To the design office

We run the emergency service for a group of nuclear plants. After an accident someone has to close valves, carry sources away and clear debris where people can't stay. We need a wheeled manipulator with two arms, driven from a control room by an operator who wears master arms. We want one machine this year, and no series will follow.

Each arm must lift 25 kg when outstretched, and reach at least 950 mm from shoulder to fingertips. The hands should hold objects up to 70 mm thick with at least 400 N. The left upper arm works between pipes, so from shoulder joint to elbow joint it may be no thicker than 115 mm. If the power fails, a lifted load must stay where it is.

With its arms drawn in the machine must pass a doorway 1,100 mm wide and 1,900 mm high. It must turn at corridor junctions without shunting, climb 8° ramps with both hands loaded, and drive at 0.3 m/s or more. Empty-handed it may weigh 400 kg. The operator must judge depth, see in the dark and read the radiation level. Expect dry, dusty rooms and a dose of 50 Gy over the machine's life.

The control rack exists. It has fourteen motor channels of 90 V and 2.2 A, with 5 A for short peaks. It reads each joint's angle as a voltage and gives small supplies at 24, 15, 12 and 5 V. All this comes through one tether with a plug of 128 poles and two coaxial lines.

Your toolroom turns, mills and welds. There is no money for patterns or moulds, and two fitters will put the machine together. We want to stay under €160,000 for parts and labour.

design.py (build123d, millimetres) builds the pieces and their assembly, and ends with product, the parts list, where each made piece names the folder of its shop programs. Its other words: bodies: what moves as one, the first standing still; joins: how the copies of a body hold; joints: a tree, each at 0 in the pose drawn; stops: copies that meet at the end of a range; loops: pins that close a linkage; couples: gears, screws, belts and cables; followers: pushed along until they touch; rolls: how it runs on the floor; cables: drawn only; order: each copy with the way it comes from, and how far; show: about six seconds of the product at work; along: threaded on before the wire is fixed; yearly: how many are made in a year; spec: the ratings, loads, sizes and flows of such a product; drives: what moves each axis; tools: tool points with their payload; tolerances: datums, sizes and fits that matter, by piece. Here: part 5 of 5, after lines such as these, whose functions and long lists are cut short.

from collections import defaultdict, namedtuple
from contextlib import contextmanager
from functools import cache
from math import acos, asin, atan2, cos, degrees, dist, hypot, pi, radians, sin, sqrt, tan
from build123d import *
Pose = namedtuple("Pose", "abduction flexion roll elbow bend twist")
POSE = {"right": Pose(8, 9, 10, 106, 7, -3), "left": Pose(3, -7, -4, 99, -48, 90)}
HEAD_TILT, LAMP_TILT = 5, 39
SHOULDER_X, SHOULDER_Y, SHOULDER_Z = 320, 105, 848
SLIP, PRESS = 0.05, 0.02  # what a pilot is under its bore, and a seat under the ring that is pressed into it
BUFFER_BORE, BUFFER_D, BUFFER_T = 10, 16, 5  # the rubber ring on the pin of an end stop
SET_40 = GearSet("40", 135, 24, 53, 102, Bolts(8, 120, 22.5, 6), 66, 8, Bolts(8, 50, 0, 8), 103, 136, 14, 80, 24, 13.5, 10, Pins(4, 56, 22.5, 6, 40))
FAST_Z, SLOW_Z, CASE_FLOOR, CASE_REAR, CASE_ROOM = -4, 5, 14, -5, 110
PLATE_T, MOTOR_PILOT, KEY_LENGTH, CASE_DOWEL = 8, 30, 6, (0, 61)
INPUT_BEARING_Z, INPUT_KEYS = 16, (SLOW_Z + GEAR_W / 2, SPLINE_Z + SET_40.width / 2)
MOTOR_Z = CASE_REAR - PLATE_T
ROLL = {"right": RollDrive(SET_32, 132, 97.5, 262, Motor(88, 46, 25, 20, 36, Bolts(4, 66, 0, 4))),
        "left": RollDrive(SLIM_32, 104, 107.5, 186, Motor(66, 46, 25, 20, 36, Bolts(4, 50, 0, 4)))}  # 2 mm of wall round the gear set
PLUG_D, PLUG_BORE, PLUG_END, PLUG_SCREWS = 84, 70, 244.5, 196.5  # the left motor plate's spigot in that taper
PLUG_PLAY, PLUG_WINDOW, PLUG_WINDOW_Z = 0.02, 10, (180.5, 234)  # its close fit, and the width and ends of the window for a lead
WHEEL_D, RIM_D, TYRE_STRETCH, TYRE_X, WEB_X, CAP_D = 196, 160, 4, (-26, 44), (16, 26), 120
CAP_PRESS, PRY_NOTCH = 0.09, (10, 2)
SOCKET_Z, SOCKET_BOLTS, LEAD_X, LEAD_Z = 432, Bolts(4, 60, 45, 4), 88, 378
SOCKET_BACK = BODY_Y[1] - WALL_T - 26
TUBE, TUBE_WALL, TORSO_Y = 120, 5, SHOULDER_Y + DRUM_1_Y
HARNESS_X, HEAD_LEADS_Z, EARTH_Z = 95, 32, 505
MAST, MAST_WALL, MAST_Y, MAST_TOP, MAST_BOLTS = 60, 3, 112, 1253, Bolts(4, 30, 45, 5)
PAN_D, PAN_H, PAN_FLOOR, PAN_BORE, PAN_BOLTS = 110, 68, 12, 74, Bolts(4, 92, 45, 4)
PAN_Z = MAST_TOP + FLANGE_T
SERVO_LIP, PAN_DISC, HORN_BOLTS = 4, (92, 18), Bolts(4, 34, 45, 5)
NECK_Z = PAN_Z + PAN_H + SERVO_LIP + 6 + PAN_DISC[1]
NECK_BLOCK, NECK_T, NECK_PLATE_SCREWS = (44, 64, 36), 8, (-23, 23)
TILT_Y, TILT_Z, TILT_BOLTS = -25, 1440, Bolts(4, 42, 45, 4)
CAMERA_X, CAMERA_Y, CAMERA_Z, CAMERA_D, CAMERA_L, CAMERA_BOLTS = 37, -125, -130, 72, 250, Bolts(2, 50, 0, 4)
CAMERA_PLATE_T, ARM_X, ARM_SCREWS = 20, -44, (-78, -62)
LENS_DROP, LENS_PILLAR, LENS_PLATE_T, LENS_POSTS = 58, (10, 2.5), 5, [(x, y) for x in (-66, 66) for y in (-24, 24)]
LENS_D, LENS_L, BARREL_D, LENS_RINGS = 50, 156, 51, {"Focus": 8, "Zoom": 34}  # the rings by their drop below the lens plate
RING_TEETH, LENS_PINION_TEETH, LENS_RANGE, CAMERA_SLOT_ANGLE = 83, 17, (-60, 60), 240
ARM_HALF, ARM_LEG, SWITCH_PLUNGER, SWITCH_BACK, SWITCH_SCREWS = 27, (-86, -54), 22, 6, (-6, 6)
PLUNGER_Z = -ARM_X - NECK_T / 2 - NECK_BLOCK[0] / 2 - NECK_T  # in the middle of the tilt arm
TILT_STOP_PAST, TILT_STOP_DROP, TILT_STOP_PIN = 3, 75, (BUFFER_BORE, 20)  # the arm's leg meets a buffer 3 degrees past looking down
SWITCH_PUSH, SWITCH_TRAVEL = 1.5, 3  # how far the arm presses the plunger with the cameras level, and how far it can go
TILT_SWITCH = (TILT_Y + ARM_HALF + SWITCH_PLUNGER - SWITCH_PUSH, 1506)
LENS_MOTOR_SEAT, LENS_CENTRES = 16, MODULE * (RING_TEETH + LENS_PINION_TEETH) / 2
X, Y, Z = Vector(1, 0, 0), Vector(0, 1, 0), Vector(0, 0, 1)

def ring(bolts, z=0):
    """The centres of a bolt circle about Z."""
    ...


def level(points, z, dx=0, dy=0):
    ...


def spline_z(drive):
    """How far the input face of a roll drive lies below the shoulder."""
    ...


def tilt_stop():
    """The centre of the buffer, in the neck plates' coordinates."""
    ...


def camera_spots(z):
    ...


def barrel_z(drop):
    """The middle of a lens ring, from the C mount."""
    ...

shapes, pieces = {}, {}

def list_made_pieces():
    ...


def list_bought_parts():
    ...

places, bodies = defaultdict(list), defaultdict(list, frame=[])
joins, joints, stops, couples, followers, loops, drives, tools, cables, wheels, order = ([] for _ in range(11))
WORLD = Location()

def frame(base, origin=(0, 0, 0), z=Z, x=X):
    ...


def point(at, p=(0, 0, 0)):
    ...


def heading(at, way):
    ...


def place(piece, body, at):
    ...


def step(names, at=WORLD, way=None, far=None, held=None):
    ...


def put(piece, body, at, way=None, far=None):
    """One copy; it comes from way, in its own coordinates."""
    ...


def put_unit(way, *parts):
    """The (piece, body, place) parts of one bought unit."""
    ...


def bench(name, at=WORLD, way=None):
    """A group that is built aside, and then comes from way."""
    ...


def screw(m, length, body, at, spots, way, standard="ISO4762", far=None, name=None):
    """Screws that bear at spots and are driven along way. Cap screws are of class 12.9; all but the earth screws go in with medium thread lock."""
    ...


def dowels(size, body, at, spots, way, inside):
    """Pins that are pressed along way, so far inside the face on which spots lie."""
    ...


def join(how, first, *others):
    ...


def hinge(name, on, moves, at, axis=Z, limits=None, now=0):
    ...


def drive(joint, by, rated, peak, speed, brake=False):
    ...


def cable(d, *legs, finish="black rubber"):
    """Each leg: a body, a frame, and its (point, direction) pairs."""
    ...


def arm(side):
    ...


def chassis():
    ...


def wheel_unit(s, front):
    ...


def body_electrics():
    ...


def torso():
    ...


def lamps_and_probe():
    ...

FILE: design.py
def head():
    pan = Pos(0, MAST_Y, PAN_Z)
    rim, neck = pan * Pos(0, 0, PAN_H), Pos(0, MAST_Y, NECK_Z)
    tilt = Pos(0, TILT_Y, TILT_Z)
    T = tilt * Rot(-HEAD_TILT, 0, 0)
    put("Pan housing", "frame", pan, Z)
    screw(MAST_BOLTS.m, 16, "frame", pan, ring(MAST_BOLTS, PAN_FLOOR - 6), -Z)
    drive("head pan", put_unit(Z, ("Pan servo", "frame", rim), ("Pan servo horn", "neck", rim * Pos(0, 0, SERVO_LIP))), 10, 15, 30)
    screw(PAN_BOLTS.m, 12, "frame", rim, ring(PAN_BOLTS, SERVO_LIP), -Z)
    put("Pan disc", "neck", neck * Pos(0, 0, -PAN_DISC[1]), Z)
    put("Neck block", "neck", neck, Z)
    screw(HORN_BOLTS.m, 65, "neck", neck, ring(HORN_BOLTS, NECK_BLOCK[2]), -Z)
    half = NECK_BLOCK[0] / 2
    for s, piece, x in ((1, "Neck plate", half), (-1, "Neck collar plate", -half - NECK_T)):
        put(piece, "neck", frame(neck, (x, 0, 0), X, Y), Z * s)
        screw(5, 16, "neck", neck, [(s * (half + NECK_T), y, NECK_BLOCK[2] / 2) for y in NECK_PLATE_SCREWS], X * -s)
    stop = frame(neck, (-half - NECK_T, *tilt_stop()), -X, Y)
    pin, = dowels(TILT_STOP_PIN, "neck", stop, [(0, 0, 0)], -Z, NECK_T)
    join("press", pin, "Neck collar plate-1", put("Stop buffer", "neck", stop * Pos(0, 0, TILT_STOP_PIN[1] - NECK_T - BUFFER_T), Z))
    switch = frame(WORLD, (-half - NECK_T, *TILT_SWITCH), -X, -Z)
    _, plunger = put_unit(Z, ("Tilt limit switch", "neck", switch), ("Tilt limit switch plunger", "switch plunger", switch))
    joints.append({"name": "tilt switch", "type": "slide", "on": "neck", "moves": "switch plunger", "at": point(switch, (0, 14, PLUNGER_Z)), "axis": heading(switch, -Y), "range": [0, SWITCH_TRAVEL]})
    screw(3, 20, "neck", switch, [(x, -SWITCH_BACK, 14) for x in SWITCH_SCREWS], -Z)
    case, horn = (frame(at, (-half - NECK_T, 0, 0), -X, Y) for at in (tilt, T))
    drive("head tilt", put_unit(Z, ("Tilt servo", "neck", case), ("Tilt servo horn", "head", horn)), 12, 18, 30, brake=True)
    screw(TILT_BOLTS.m, 16, "neck", case, ring(TILT_BOLTS, -2 * (half + NECK_T)), Z)
    arm_at, plate = frame(T, (ARM_X, 0, 0), X, Y), T * Pos(0, CAMERA_Y, CAMERA_Z - CAMERA_PLATE_T)
    followers.append({"joint": "tilt switch", "between": [plunger, put("Tilt arm", "head", arm_at, -Z)], "toward": -1})
    screw(HORN_BOLTS.m, 16, "head", arm_at, ring(HORN_BOLTS), Z)
    put("Camera plate", "head", plate, -Z)
    screw(5, 25, "head", plate, [(ARM_X + NECK_T / 2, y - CAMERA_Y, 6) for y in ARM_SCREWS], Z)
    for spot in camera_spots(CAMERA_PLATE_T):
        put("Camera", "head", plate * Pos(*spot), Z)
        screw(CAMERA_BOLTS.m, 20, "head", plate, level(ring(CAMERA_BOLTS), 5, spot[0]), Z)
    step([place("Lens pillar", "head", plate * Pos(*p, -LENS_DROP)) for p in LENS_POSTS], plate, -Z)
    low = plate * Pos(0, 0, -LENS_DROP - LENS_PLATE_T)
    gears = [(f"{side} {name.lower()}", name, x, y) for side, x in zip(POSE, (-CAMERA_X, CAMERA_X)) for name, y in zip(LENS_RINGS, (-LENS_CENTRES, LENS_CENTRES))]
    clocked, motors = Rot(0, 0, -90), {}
    with bench("lens plate", plate, -Z):
        lens_plate = put("Lens plate", "head", low)
        for joint, name, x, y in gears:
            at = low * Pos(x, y, LENS_PLATE_T) * clocked
            motors[joint] = put_unit(Z, (f"{name} motor", "head", at), (f"{name} pinion", f"{joint} pinion", at))
            join("glue", lens_plate, motors[joint][0])
            hinge(f"{joint} pinion", "head", f"{joint} pinion", at)
    screw(4, 70, "head", low, level(LENS_POSTS, 0), Z)
    for pair in (gears[:2], gears[2:]):
        mount = plate * Pos(pair[0][2], 0, CAMERA_PLATE_T)
        rings = {joint: mount * Pos(0, 0, barrel_z(LENS_RINGS[name])) * clocked for joint, name, _, _ in pair}
        _, *barrels = put_unit(-Z, ("Lens", "head", mount), *(("Lens barrel", joint, at) for joint, at in rings.items()))
        for barrel, (joint, at) in zip(barrels, rings.items()):
            join("press", barrel, gear := put("Lens ring", joint, at, -Z))
            hinge(joint, "head", joint, at, Z, LENS_RANGE)
            couples.append({"follows": f"{joint} pinion", "drive": joint, "ratio": -RING_TEETH / LENS_PINION_TEETH, "between": [motors[joint][1], gear]})
            drive(joint, motors[joint], 0.22, 0.3, 60)
    hinge("head pan", "frame", "neck", pan, Z, (-90, 90))
    hinge("head tilt", "neck", "head", tilt, -X, (0, 90), HEAD_TILT)

    def to_socket(x, up=0):
        y, z, low = TORSO_Y + up, SHOULDER_Z + HEAD_LEADS_Z + up, SOCKET_Z + 3 + up
        return [((x, y - 95, SHOULDER_Z + 70), (0, 0.3, -1)), ((x, TORSO_Y - 64, z), Y), ((x, TORSO_Y - 52, z), Y), ((x, y - 14, SHOULDER_Z - 10), -Z),
                ((x, y - 14, SOCKET_Z + 55), -Z), ((x, TORSO_Y + 40, low), Y), ((x, SOCKET_BACK, low), Y)]

    top = CAMERA_Z + CAMERA_L
    for s in (-1, 1):
        cable(5, ("head", T, ((s * CAMERA_X, CAMERA_Y, top), Z), ((s * 20, -60, top + 55), Y)), ("neck", WORLD, ((s * 4, 135, TILT_Z + 110), (0, 0.6, -1))),
              ("frame", WORLD, ((s * 3, 205, PAN_Z + 20), (0, 0.2, -1)), *to_socket(s * 3)), finish="grey rubber")
        cable(2, ("head", plate, ((s * CAMERA_X, 40, -16), (s, 0.4, 0.5)), ((s * 84, 20, -4), (s * 0.3, -0.3, 1)), ((s * 84, 10, 26), Z), ((s * (CAMERA_X + 31), 0, 48), X * -s)))
        cable(2, ("head", plate, ((s * CAMERA_X, -40, -16), (s, 0, 0.3)), ((s * 84, -24, -4), (s * 0.3, 0.3, 1)), ((s * 84, -12, 26), Z), ((s * (CAMERA_X + 31), 0, 54), X * -s)))
    cable(3, ("frame", pan, ((0, PAN_BORE / 2, 30), Y), ((0, PAN_D / 2 + 6, 30), Y), ((0, 88, -20), (0, 0.1, -1))), ("frame", WORLD, *to_socket(0, -4.4)))
    cable(2, ("neck", switch, ((0, -14, 7), -Y)), ("neck", tilt, ((-25, 76, 60), (1, 0, -0.3)), ((-12, 55, 40), (0, -1, -0.8)), ((-10, 22.4, 16.8), (0, -4, -3))))
    cable(3, ("neck", tilt, ((0, 28, 0), Y), ((0, 110, 40), (0, 1, 0.6)), ((0, 170, 75), (0, 1, -0.4))), ("frame", WORLD, ((0, 210, PAN_Z + 20), (0, 0.2, -1)), *to_socket(0, 4.4)))


def build():
    list_made_pieces()
    list_bought_parts()
    chassis()
    for front in (True, False):
        for s in (-1, 1):
            wheel_unit(s, front)
    torso()
    body_electrics()
    arm("right")
    arm("left")
    lamps_and_probe()
    head()


def arm_pose(side, *values):
    return {f"{side} {joint}": value for joint, value in zip((*Pose._fields, "grip"), values)}


def keyframes(*moves):
    """Each axis holds its last setting until a move changes it."""
    now = {}
    return [{"move": (now := now | move), "seconds": 1.4} for move in moves]


def copies(piece):
    return [at * shapes[piece] for at in places[piece]]


if __name__ == "__main__":
    build()
    assembly = Compound(children=[
        *copies("Drum housing"),  # Drum housing
        *copies("Drum hub"),  # Drum hub
        *copies("Drum cap"),  # Drum cap
        *copies("Gear case"),  # Gear case
        *copies("Drum motor plate"),  # Drum motor plate
        *copies("Back plate"),  # Back plate
        *copies("Shoulder cheek"),  # Shoulder cheek
        *copies("Shoulder inner cheek"),  # Shoulder inner cheek
        *copies("Shoulder saddle"),  # Shoulder saddle
        *copies("Shoulder neck"),  # Shoulder neck
        *copies("Right arm tube"),  # Right arm tube
        *copies("Left arm tube"),  # Left arm tube
        *copies("Right motor plate"),  # Right motor plate
        *copies("Left motor plate"),  # Left motor plate
        *copies("Harness tube"),  # Harness tube
        *copies("Elbow saddle"),  # Elbow saddle
        *copies("Elbow neck"),  # Elbow neck
        *copies("Elbow cheek"),  # Elbow cheek
        *copies("Elbow inner cheek"),  # Elbow inner cheek
        *copies("Cross plate"),  # Cross plate
        *copies("Elbow cap"),  # Elbow cap
        *copies("Elbow inner cap"),  # Elbow inner cap
        *copies("Base plate"),  # Base plate
        *copies("Top beam"),  # Top beam
        *copies("Bottom plate"),  # Bottom plate
        *copies("Frame rib"),  # Frame rib
        *copies("Bend plate"),  # Bend plate
        *copies("Bend housing"),  # Bend housing
        *copies("Twist housing"),  # Twist housing
        *copies("Wrist block"),  # Wrist block
        *copies("Pivot disc"),  # Pivot disc
        *copies("Wrist bracket"),  # Wrist bracket
        *copies("Turret ring"),  # Turret ring
        *copies("Turret drum"),  # Turret drum
        *copies("Rim"),  # Rim
        *copies("Shelf"),  # Shelf
        *copies("Shelf pillar"),  # Shelf pillar
        *copies("Lamp spacer"),  # Lamp spacer
        *copies("Pan disc"),  # Pan disc
        *copies("Neck block"),  # Neck block
        *copies("Camera plate"),  # Camera plate
        *copies("Lens pillar"),  # Lens pillar
        *copies("Black drum housing"),  # Black drum housing
        *copies("Shoulder plate"),  # Shoulder plate
        *copies("Hand housing"),  # Hand housing
        *copies("Pan housing"),  # Pan housing
        *copies("Neck plate"),  # Neck plate
        *copies("Neck collar plate"),  # Neck collar plate
        *copies("Forearm root"),  # Forearm root
        *copies("Hub cap"),  # Hub cap
        *copies("Lens plate"),  # Lens plate
        *copies("Tilt arm"),  # Tilt arm
        *copies("Black drum hub"),  # Black drum hub
        *copies("Black drum cap"),  # Black drum cap
        *copies("Side plate"),  # Side plate
        *copies("Floor plate"),  # Floor plate
        *copies("Gusset"),  # Gusset
        *copies("Strut"),  # Strut
        *copies("Deck"),  # Deck
        *copies("Battery frame"),  # Battery frame
        *copies("Front wall"),  # Front wall
        *copies("Rear wall"),  # Rear wall
        *copies("Hose post"),  # Hose post
        *copies("Tether eye"),  # Tether eye
        *copies("Chest"),  # Chest
        *copies("Chest plate"),  # Chest plate
        *copies("Lamp post"),  # Lamp post
        *copies("Lamp bar"),  # Lamp bar
        *copies("Guard ring"),  # Guard ring
        *copies("Guard bow"),  # Guard bow
        *copies("Column foot"),  # Column foot
        *copies("Column"),  # Column
        *copies("Crossbeam"),  # Crossbeam
        *copies("Beam flange"),  # Beam flange
        *copies("Mast"),  # Mast
        *copies("Mast top"),  # Mast top
        *copies("Wheel carrier"),  # Wheel carrier
        *copies("Motor pinion"),  # Motor pinion
        *copies("Gear wheel"),  # Gear wheel
        *copies("Layshaft"),  # Layshaft
        *copies("Input shaft"),  # Input shaft
        *copies("Drive shaft"),  # Drive shaft
        *copies("Kingpin"),  # Kingpin
        *copies("Guide plate"),  # Guide plate
        *copies("Guide link"),  # Guide link
        *copies("Bell crank"),  # Bell crank
        *copies("Jaw"),  # Jaw
        *copies("Jaw pad"),  # Jaw pad
        *copies("Crosshead"),  # Crosshead
        *copies("Steering box"),  # Steering box
        *copies("Lamp hood"),  # Lamp hood
        *copies("Body cover"),  # Body cover
        *copies("Joint board"),  # Joint board
        *copies("Gauge board"),  # Gauge board
        *copies("Bearing 688 inner"),  # Bearing 688 inner
        *copies("Bearing 688 outer"),  # Bearing 688 outer
        *copies("Bearing 6900 inner"),  # Bearing 6900 inner
        *copies("Bearing 6900 outer"),  # Bearing 6900 outer
        *copies("Bearing 6003 inner"),  # Bearing 6003 inner
        *copies("Bearing 6003 outer"),  # Bearing 6003 outer
        *copies("Bearing 6805 inner"),  # Bearing 6805 inner
        *copies("Bearing 6805 outer"),  # Bearing 6805 outer
        *copies("Circular spline 40"),  # Circular spline 40
        *copies("Flexspline 40"),  # Flexspline 40
        *copies("Wave generator 40"),  # Wave generator 40
        *copies("Potentiometer track 40"),  # Potentiometer track 40
        *copies("Potentiometer wiper 40"),  # Potentiometer wiper 40
        *copies("Circular spline 32"),  # Circular spline 32
        *copies("Flexspline 32"),  # Flexspline 32
        *copies("Wave generator 32"),  # Wave generator 32
        *copies("Potentiometer track 32"),  # Potentiometer track 32
        *copies("Potentiometer wiper 32"),  # Potentiometer wiper 32
        *copies("Circular spline 32 slim"),  # Circular spline 32 slim
        *copies("Flexspline 32 slim"),  # Flexspline 32 slim
        *copies("Wave generator 32 slim"),  # Wave generator 32 slim
        *copies("Potentiometer track 32 slim"),  # Potentiometer track 32 slim
        *copies("Potentiometer wiper 32 slim"),  # Potentiometer wiper 32 slim
        *copies("Circular spline 25"),  # Circular spline 25
        *copies("Flexspline 25"),  # Flexspline 25
        *copies("Wave generator 25"),  # Wave generator 25
        *copies("Potentiometer track 25"),  # Potentiometer track 25
        *copies("Potentiometer wiper 25"),  # Potentiometer wiper 25
        *copies("Circular spline 17"),  # Circular spline 17
        *copies("Flexspline 17"),  # Flexspline 17
        *copies("Wave generator 17"),  # Wave generator 17
        *copies("Potentiometer track 17"),  # Potentiometer track 17
        *copies("Potentiometer wiper 17"),  # Potentiometer wiper 17
        *copies("Output bearing 40 outer"),  # Output bearing 40 outer
        *copies("Output bearing 40 inner"),  # Output bearing 40 inner
        *copies("Output bearing 32 outer"),  # Output bearing 32 outer
        *copies("Output bearing 32 inner"),  # Output bearing 32 inner
        *copies("Output bearing 32 slim outer"),  # Output bearing 32 slim outer
        *copies("Output bearing 32 slim inner"),  # Output bearing 32 slim inner
        *copies("Output bearing 25 outer"),  # Output bearing 25 outer
        *copies("Output bearing 25 inner"),  # Output bearing 25 inner
        *copies("Output bearing 17 outer"),  # Output bearing 17 outer
        *copies("Output bearing 17 inner"),  # Output bearing 17 inner
        *copies("Turret bearing outer"),  # Turret bearing outer
        *copies("Turret bearing inner"),  # Turret bearing inner
        *copies("Drum seal"),  # Drum seal
        *copies("Harness junction"),  # Harness junction
        *copies("Front grommet"),  # Front grommet
        *copies("Hose grommet"),  # Hose grommet
        *copies("Lead grommet"),  # Lead grommet
        *copies("Beam grommet"),  # Beam grommet
        *copies("Column grommet"),  # Column grommet
        *copies("Chest grommet"),  # Chest grommet
        *copies("Motor lead grommet"),  # Motor lead grommet
        *copies("Root grommet"),  # Root grommet
        *copies("Base grommet"),  # Base grommet
        *copies("Trunnion grommet"),  # Trunnion grommet
        *copies("Blind grommet"),  # Blind grommet
        *copies("Small blind grommet"),  # Small blind grommet
        *copies("Notch grommet"),  # Notch grommet
        *copies("Stop buffer"),  # Stop buffer
        *copies("Pin 8x20"),  # Pin 8x20
        *copies("Pin 4x12"),  # Pin 4x12
        *copies("Pin 10x16"),  # Pin 10x16
        *copies("Pin 10x20"),  # Pin 10x20
        *copies("Pin 6x26"),  # Pin 6x26
        *copies("Pin 6x24"),  # Pin 6x24
        *copies("Pin 6x40"),  # Pin 6x40
        *copies("Pin 4x30"),  # Pin 4x30
        *copies("Pin 3x30"),  # Pin 3x30
        *copies("Pin 10x55"),  # Pin 10x55
        *copies("Key"),  # Key
        *copies("Input key"),  # Input key
        *copies("Spacer ring"),  # Spacer ring
        *copies("Disc motor stator"),  # Disc motor stator
        *copies("Disc motor rotor"),  # Disc motor rotor
        *copies("Right roll motor stator"),  # Right roll motor stator
        *copies("Right roll motor rotor"),  # Right roll motor rotor
        *copies("Left roll motor stator"),  # Left roll motor stator
        *copies("Left roll motor rotor"),  # Left roll motor rotor
        *copies("Roll seal"),  # Roll seal
        *copies("Brake coil"),  # Brake coil
        *copies("Brake disc"),  # Brake disc
        *copies("Roll brake coil"),  # Roll brake coil
        *copies("Roll brake disc"),  # Roll brake disc
        *copies("Wrist brake coil"),  # Wrist brake coil
        *copies("Wrist brake disc"),  # Wrist brake disc
        *copies("Bend motor stator"),  # Bend motor stator
        *copies("Bend motor rotor"),  # Bend motor rotor
        *copies("Worm case"),  # Worm case
        *copies("Worm"),  # Worm
        *copies("Worm wheel"),  # Worm wheel
        *copies("Twist motor stator"),  # Twist motor stator
        *copies("Twist motor rotor"),  # Twist motor rotor
        *copies("Grip motor stator"),  # Grip motor stator
        *copies("Grip motor spindle"),  # Grip motor spindle
        *copies("Spindle collar"),  # Spindle collar
        *copies("Spring pin"),  # Spring pin
        *copies("Strain gauge"),  # Strain gauge
        *copies("Load gauge"),  # Load gauge
        *copies("Wrist connector"),  # Wrist connector
        *copies("Wrist plug"),  # Wrist plug
        *copies("Gauge preamplifier"),  # Gauge preamplifier
        *copies("Board spacer"),  # Board spacer
        *copies("Steering motor"),  # Steering motor
        *copies("Steering motor shaft"),  # Steering motor shaft
        *copies("Wheel drive"),  # Wheel drive
        *copies("Wheel drive flange"),  # Wheel drive flange
        *copies("Hose socket"),  # Hose socket
        *copies("Hose socket nut"),  # Hose socket nut
        *copies("Hose plug"),  # Hose plug
        *copies("Hose clip"),  # Hose clip
        *copies("Tyre"),  # Tyre
        *copies("Battery"),  # Battery
        *copies("Drive amplifier"),  # Drive amplifier
        *copies("Contactor"),  # Contactor
        *copies("Fuse"),  # Fuse
        *copies("Control fuse"),  # Control fuse
        *copies("Charge fuse"),  # Charge fuse
        *copies("Slope sensor"),  # Slope sensor
        *copies("Stop relay"),  # Stop relay
        *copies("Main switch"),  # Main switch
        *copies("Earth terminal"),  # Earth terminal
        *copies("Small earth terminal"),  # Small earth terminal
        *copies("Tether socket"),  # Tether socket
        *copies("Stop button"),  # Stop button
        *copies("Stop button nut"),  # Stop button nut
        *copies("Lamp"),  # Lamp
        *copies("Radiation probe"),  # Radiation probe
        *copies("Pan servo"),  # Pan servo
        *copies("Pan servo horn"),  # Pan servo horn
        *copies("Tilt servo"),  # Tilt servo
        *copies("Tilt servo horn"),  # Tilt servo horn
        *copies("Camera"),  # Camera
        *copies("Lens"),  # Lens
        *copies("Lens barrel"),  # Lens barrel
        *copies("Lens ring"),  # Lens ring
        *copies("Focus motor"),  # Focus motor
        *copies("Focus pinion"),  # Focus pinion
        *copies("Zoom motor"),  # Zoom motor
        *copies("Zoom pinion"),  # Zoom pinion
        *copies("Tilt limit switch"),  # Tilt limit switch
        *copies("Tilt limit switch plunger"),  # Tilt limit switch plunger
        *copies("Cap screw M6x45"),  # Cap screw M6x45
        *copies("Cap screw M8x20"),  # Cap screw M8x20
        *copies("Countersunk screw M8x40"),  # Countersunk screw M8x40
        *copies("Cap screw M8x40"),  # Cap screw M8x40
        *copies("Cap screw M6x35"),  # Cap screw M6x35
        *copies("Cap screw M5x16"),  # Cap screw M5x16
        *copies("Button screw M4x8"),  # Button screw M4x8
        *copies("Cap screw M10x25"),  # Cap screw M10x25
        *copies("Cap screw M5x8"),  # Cap screw M5x8
        *copies("Cap screw M6x90"),  # Cap screw M6x90
        *copies("Cap screw M4x8"),  # Cap screw M4x8
        *copies("Button screw M4x10"),  # Button screw M4x10
        *copies("Button screw M5x10"),  # Button screw M5x10
        *copies("Button screw M5x12"),  # Button screw M5x12
        *copies("Countersunk screw M4x14"),  # Countersunk screw M4x14
        *copies("Cap screw M6x100"),  # Cap screw M6x100
        *copies("Cap screw M3x20"),  # Cap screw M3x20
        *copies("Cap screw M3x6"),  # Cap screw M3x6
        *copies("Cap screw M3x30"),  # Cap screw M3x30
        *copies("Grease plug M12x12"),  # Grease plug M12x12
        *copies("Cap screw M8x16"),  # Cap screw M8x16
        *copies("Cap screw M8x30"),  # Cap screw M8x30
        *copies("Cap screw M6x55"),  # Cap screw M6x55
        *copies("Cap screw M5x65"),  # Cap screw M5x65
        *copies("Cap screw M6x20"),  # Cap screw M6x20
        *copies("Countersunk screw M6x12"),  # Countersunk screw M6x12
        *copies("Countersunk screw M4x16"),  # Countersunk screw M4x16
        *copies("Cap screw M6x25"),  # Cap screw M6x25
        *copies("Cap screw M3x10"),  # Cap screw M3x10
        *copies("Countersunk screw M4x20"),  # Countersunk screw M4x20
        *copies("Cap screw M8x130"),  # Cap screw M8x130
        *copies("Cap screw M5x30"),  # Cap screw M5x30
        *copies("Cap screw M4x45"),  # Cap screw M4x45
        *copies("Cap screw M3x35"),  # Cap screw M3x35
        *copies("Countersunk screw M3x12"),  # Countersunk screw M3x12
        *copies("Cap screw M4x30"),  # Cap screw M4x30
        *copies("Cap screw M3x45"),  # Cap screw M3x45
        *copies("Countersunk screw M3x10"),  # Countersunk screw M3x10
        *copies("Cap screw M4x12"),  # Cap screw M4x12
        *copies("Cap screw M5x50"),  # Cap screw M5x50
        *copies("Cap screw M5x20"),  # Cap screw M5x20
        *copies("Cap stud M6x16"),  # Cap stud M6x16
        *copies("Countersunk screw M4x25"),  # Countersunk screw M4x25
        *copies("Cap screw M6x65"),  # Cap screw M6x65
        *copies("Cap screw M4x60"),  # Cap screw M4x60
        *copies("Countersunk screw M6x16"),  # Countersunk screw M6x16
        *copies("Button screw M4x6"),  # Button screw M4x6
        *copies("Cap screw M8x80"),  # Cap screw M8x80
        *copies("Cap screw M4x10"),  # Cap screw M4x10
        *copies("Cap screw M4x16"),  # Cap screw M4x16
        *copies("Cap screw M5x25"),  # Cap screw M5x25
        *copies("Cap screw M4x20"),  # Cap screw M4x20
        *copies("Cap screw M4x70"),  # Cap screw M4x70
    ])

product = {
    "name": "Wheeled dual-arm teleoperated manipulator robot",
    "yearly": 1,
    "pieces": pieces, "bodies": bodies, "joins": joins, "joints": joints, "stops": stops, "couples": couples, "followers": followers, "loops": loops, "drives": drives, "tools": tools,
    "rolls": {"along": [0, -1, 0], "wheels": wheels},
    "tolerances": {
        **{name: {"features": [{"at": [0, -SET_40.d / 2, CASE_FLOOR], "size": "H8"}]} for name in ("Drum housing", "Black drum housing")},
        "Gear case": {"features": [{"at": [0, 0, INPUT_BEARING_Z + 3], "size": "JS6"}, {"at": [0, (SLIP - SET_40.d) / 2, CASE_FLOOR], "size": "h8"}]},
        "Drum motor plate": {"features": [{"at": [0, (SLIP - SET_40.d) / 2, MOTOR_Z + PLATE_T / 2], "size": "h8"}]},
        "Left motor plate": {"features": [{"at": [0, (PLUG_D - PLUG_PLAY) / 2, spline_z(ROLL["left"]) - PLUG_END + 5], "size": "js7"}]},
        "Elbow neck": {"features": [{"at": [0, PLUG_D / 2, PLUG_END - 5], "size": "H7"}]},
        "Rim": {"features": [{"at": [CAP_D / 2, 0, TYRE_X[1] - 7], "size": "H7"}]},
        "Hub cap": {"features": [{"at": [(CAP_D + CAP_PRESS) / 2, 0, -2.5], "size": "js7"}]}},

    # Supply rails; the control rack, with its fuses and its insulation monitor, stands apart and feeds the tether socket
    #   Arm motors: 14 channels of 90 V, 2.2 A (5 A peak), phase-cut from the 100 V of an isolating transformer on 220 V 16 A.
    #   24 V 4 A for the twelve brakes and the eight boards, in the same harnesses. Each board makes the 5 V of what is plugged into it.
    #   5 V 0.2 A for the potentiometers of axis 3.
    #   24 V 6 A for lamps and head servos, 12 V 2 A for cameras and lens motors, 15 V for the probe: each by a lead of its own.
    #   Carrier: 24 V 60 Ah from two batteries in series, through the main switch, the 80 A fuse and the contactor to the drive amplifier.
    #   The 7.5 A control fuse, behind the main switch, feeds the stop relay and the contactor's coil: with the switch off both drop, and every drive is dead.
    #   The rack's 6 A charger comes in through the 10 A charge fuse and its diode to the battery's plus, ahead of the switch; it returns by the amplifier's lead to the socket.
    #   Earth: the green lead from the socket to bare metal on the column; a core of each harness to a screw of each junction, and on to the
    #   terminals on cross plate, wrist bracket and grip motor.
    # Harness of an arm, in thin-walled ETFE cores: two cables of 8 x 0.34 mm2 (twelve motor cores, earth, 24 V, the brakes' return, the roll brake), and a grey screened one
    #   of 16 x 0.14 mm2 (signal zero, its sense core, a release each for axes 2 and 4 and the wrist, six angles, grip force, two loads, 5 V, one spare); past the elbow,
    #   a black one of seven cores and a grey one of eight. Axis 1 has a cable of its own, of nine. Every lead is threaded with its contacts
    #   crimped on, and these snap into the keyed plug afterwards; a release tool frees them again.
    #   The brakes' return meets the signal zero only in the rack. The zero carries the boards' steady 50 mA, and the rack reads against the sense core, which
    #   joins it in the shoulder drum: a steady 0.3 degrees at the wrist, which is zeroed with the master.
    # Loads
    #   Axes 1, 2, 4: from the drum's harness junction to its joint board, and from its plugs to motor and thermal switch (red), brake (blue), potentiometer (grey) and load gauges (white).
    #   The rack lifts the brake of such an axis only while it moves, and fires its triac only while the release's 5 mA flow and for 0.1 s after: an open
    #   thermal switch, a pulled plug or a broken core first sets the brake and then cuts the motor.
    #   Axis 3: motor and brake (red) and potentiometer (grey) hang on the junction in the elbow drum; the rack switches this brake.
    #   Axes 5, 6, 7: from the gauge board in the forearm root to the bend's motor, brake and potentiometer, and to the wrist connector; from there to the twist's
    #   motor, brake and potentiometer, and through the preamplifier's can and the loop round the twist housing to the grip motor, its potentiometer and the gauges.
    #   Head: each servo and each camera has a lead from the socket; the lens motors hang on their camera, the limit switch on the tilt servo.
    #   Steering motors (black) and wheel drives with their brakes (pale hoses to the decks, black leads through the turrets): from the drive amplifier, which takes
    #   its set points from the socket. The slope sensor (grey) hangs on the socket, and on the rack's 24 V.
    #   Stop (yellow): the relay holds itself through the robot's button and, by the tether, the rack's; only the rack's start key sets it again. When it drops,
    #   the rack cuts the arm motors and lets their brakes fall, the amplifier ramps the wheels down at 0.07 g, and 0.6 s later the contactor opens.
    # Slopes: the brakes of one axle alone hold 816 N, and 10 degrees pull the loaded robot with 715 N. With both arms out and loaded it tips at 10 degrees, so the rack,
    #   by the slope sensor, allows that reach only up to 5 degrees and at 0.1 m/s; up to 10 degrees the upper arms stay within 20 degrees of hanging, where it tips at 20,
    #   and on more it drives no further. Within these limits even wheels that lock at once don't tip it.
    #   Each lead is drawn as one line, with all its cores inside, and its plugs are part of the unit that it ends on
    "cables": cables,
    "order": order,
    "show": keyframes(
        {"roll": 250, "head tilt": 55, **arm_pose("right", 2, 10, 2, -12, 4, 10, 24), **arm_pose("left", 2, 10, 3, -8, 30, -15, 24)},
        {"head pan": -20, **arm_pose("right", 14, 48, 14, -62, 25, 90, 24), **arm_pose("left", 16, 50, 20, -45, 48, -90, 24)},
        {"right grip": 6, "left grip": 6, "head tilt": 50, "head pan": 0, **{f"{side} {name.lower()}": 40 for side in POSE for name in LENS_RINGS}},
        {"right twist": -70, "right elbow": -35, "left bend": 70, "left elbow": -25, "head pan": 20},
        {"right flexion": 18, "right elbow": -15, "left flexion": 20, "left elbow": -10, "head pan": 35,
         **{f"{end} {side} steering": 45 for end in ("front", "rear") for side in POSE}}),
    "spec": {"grams": 350000},
}
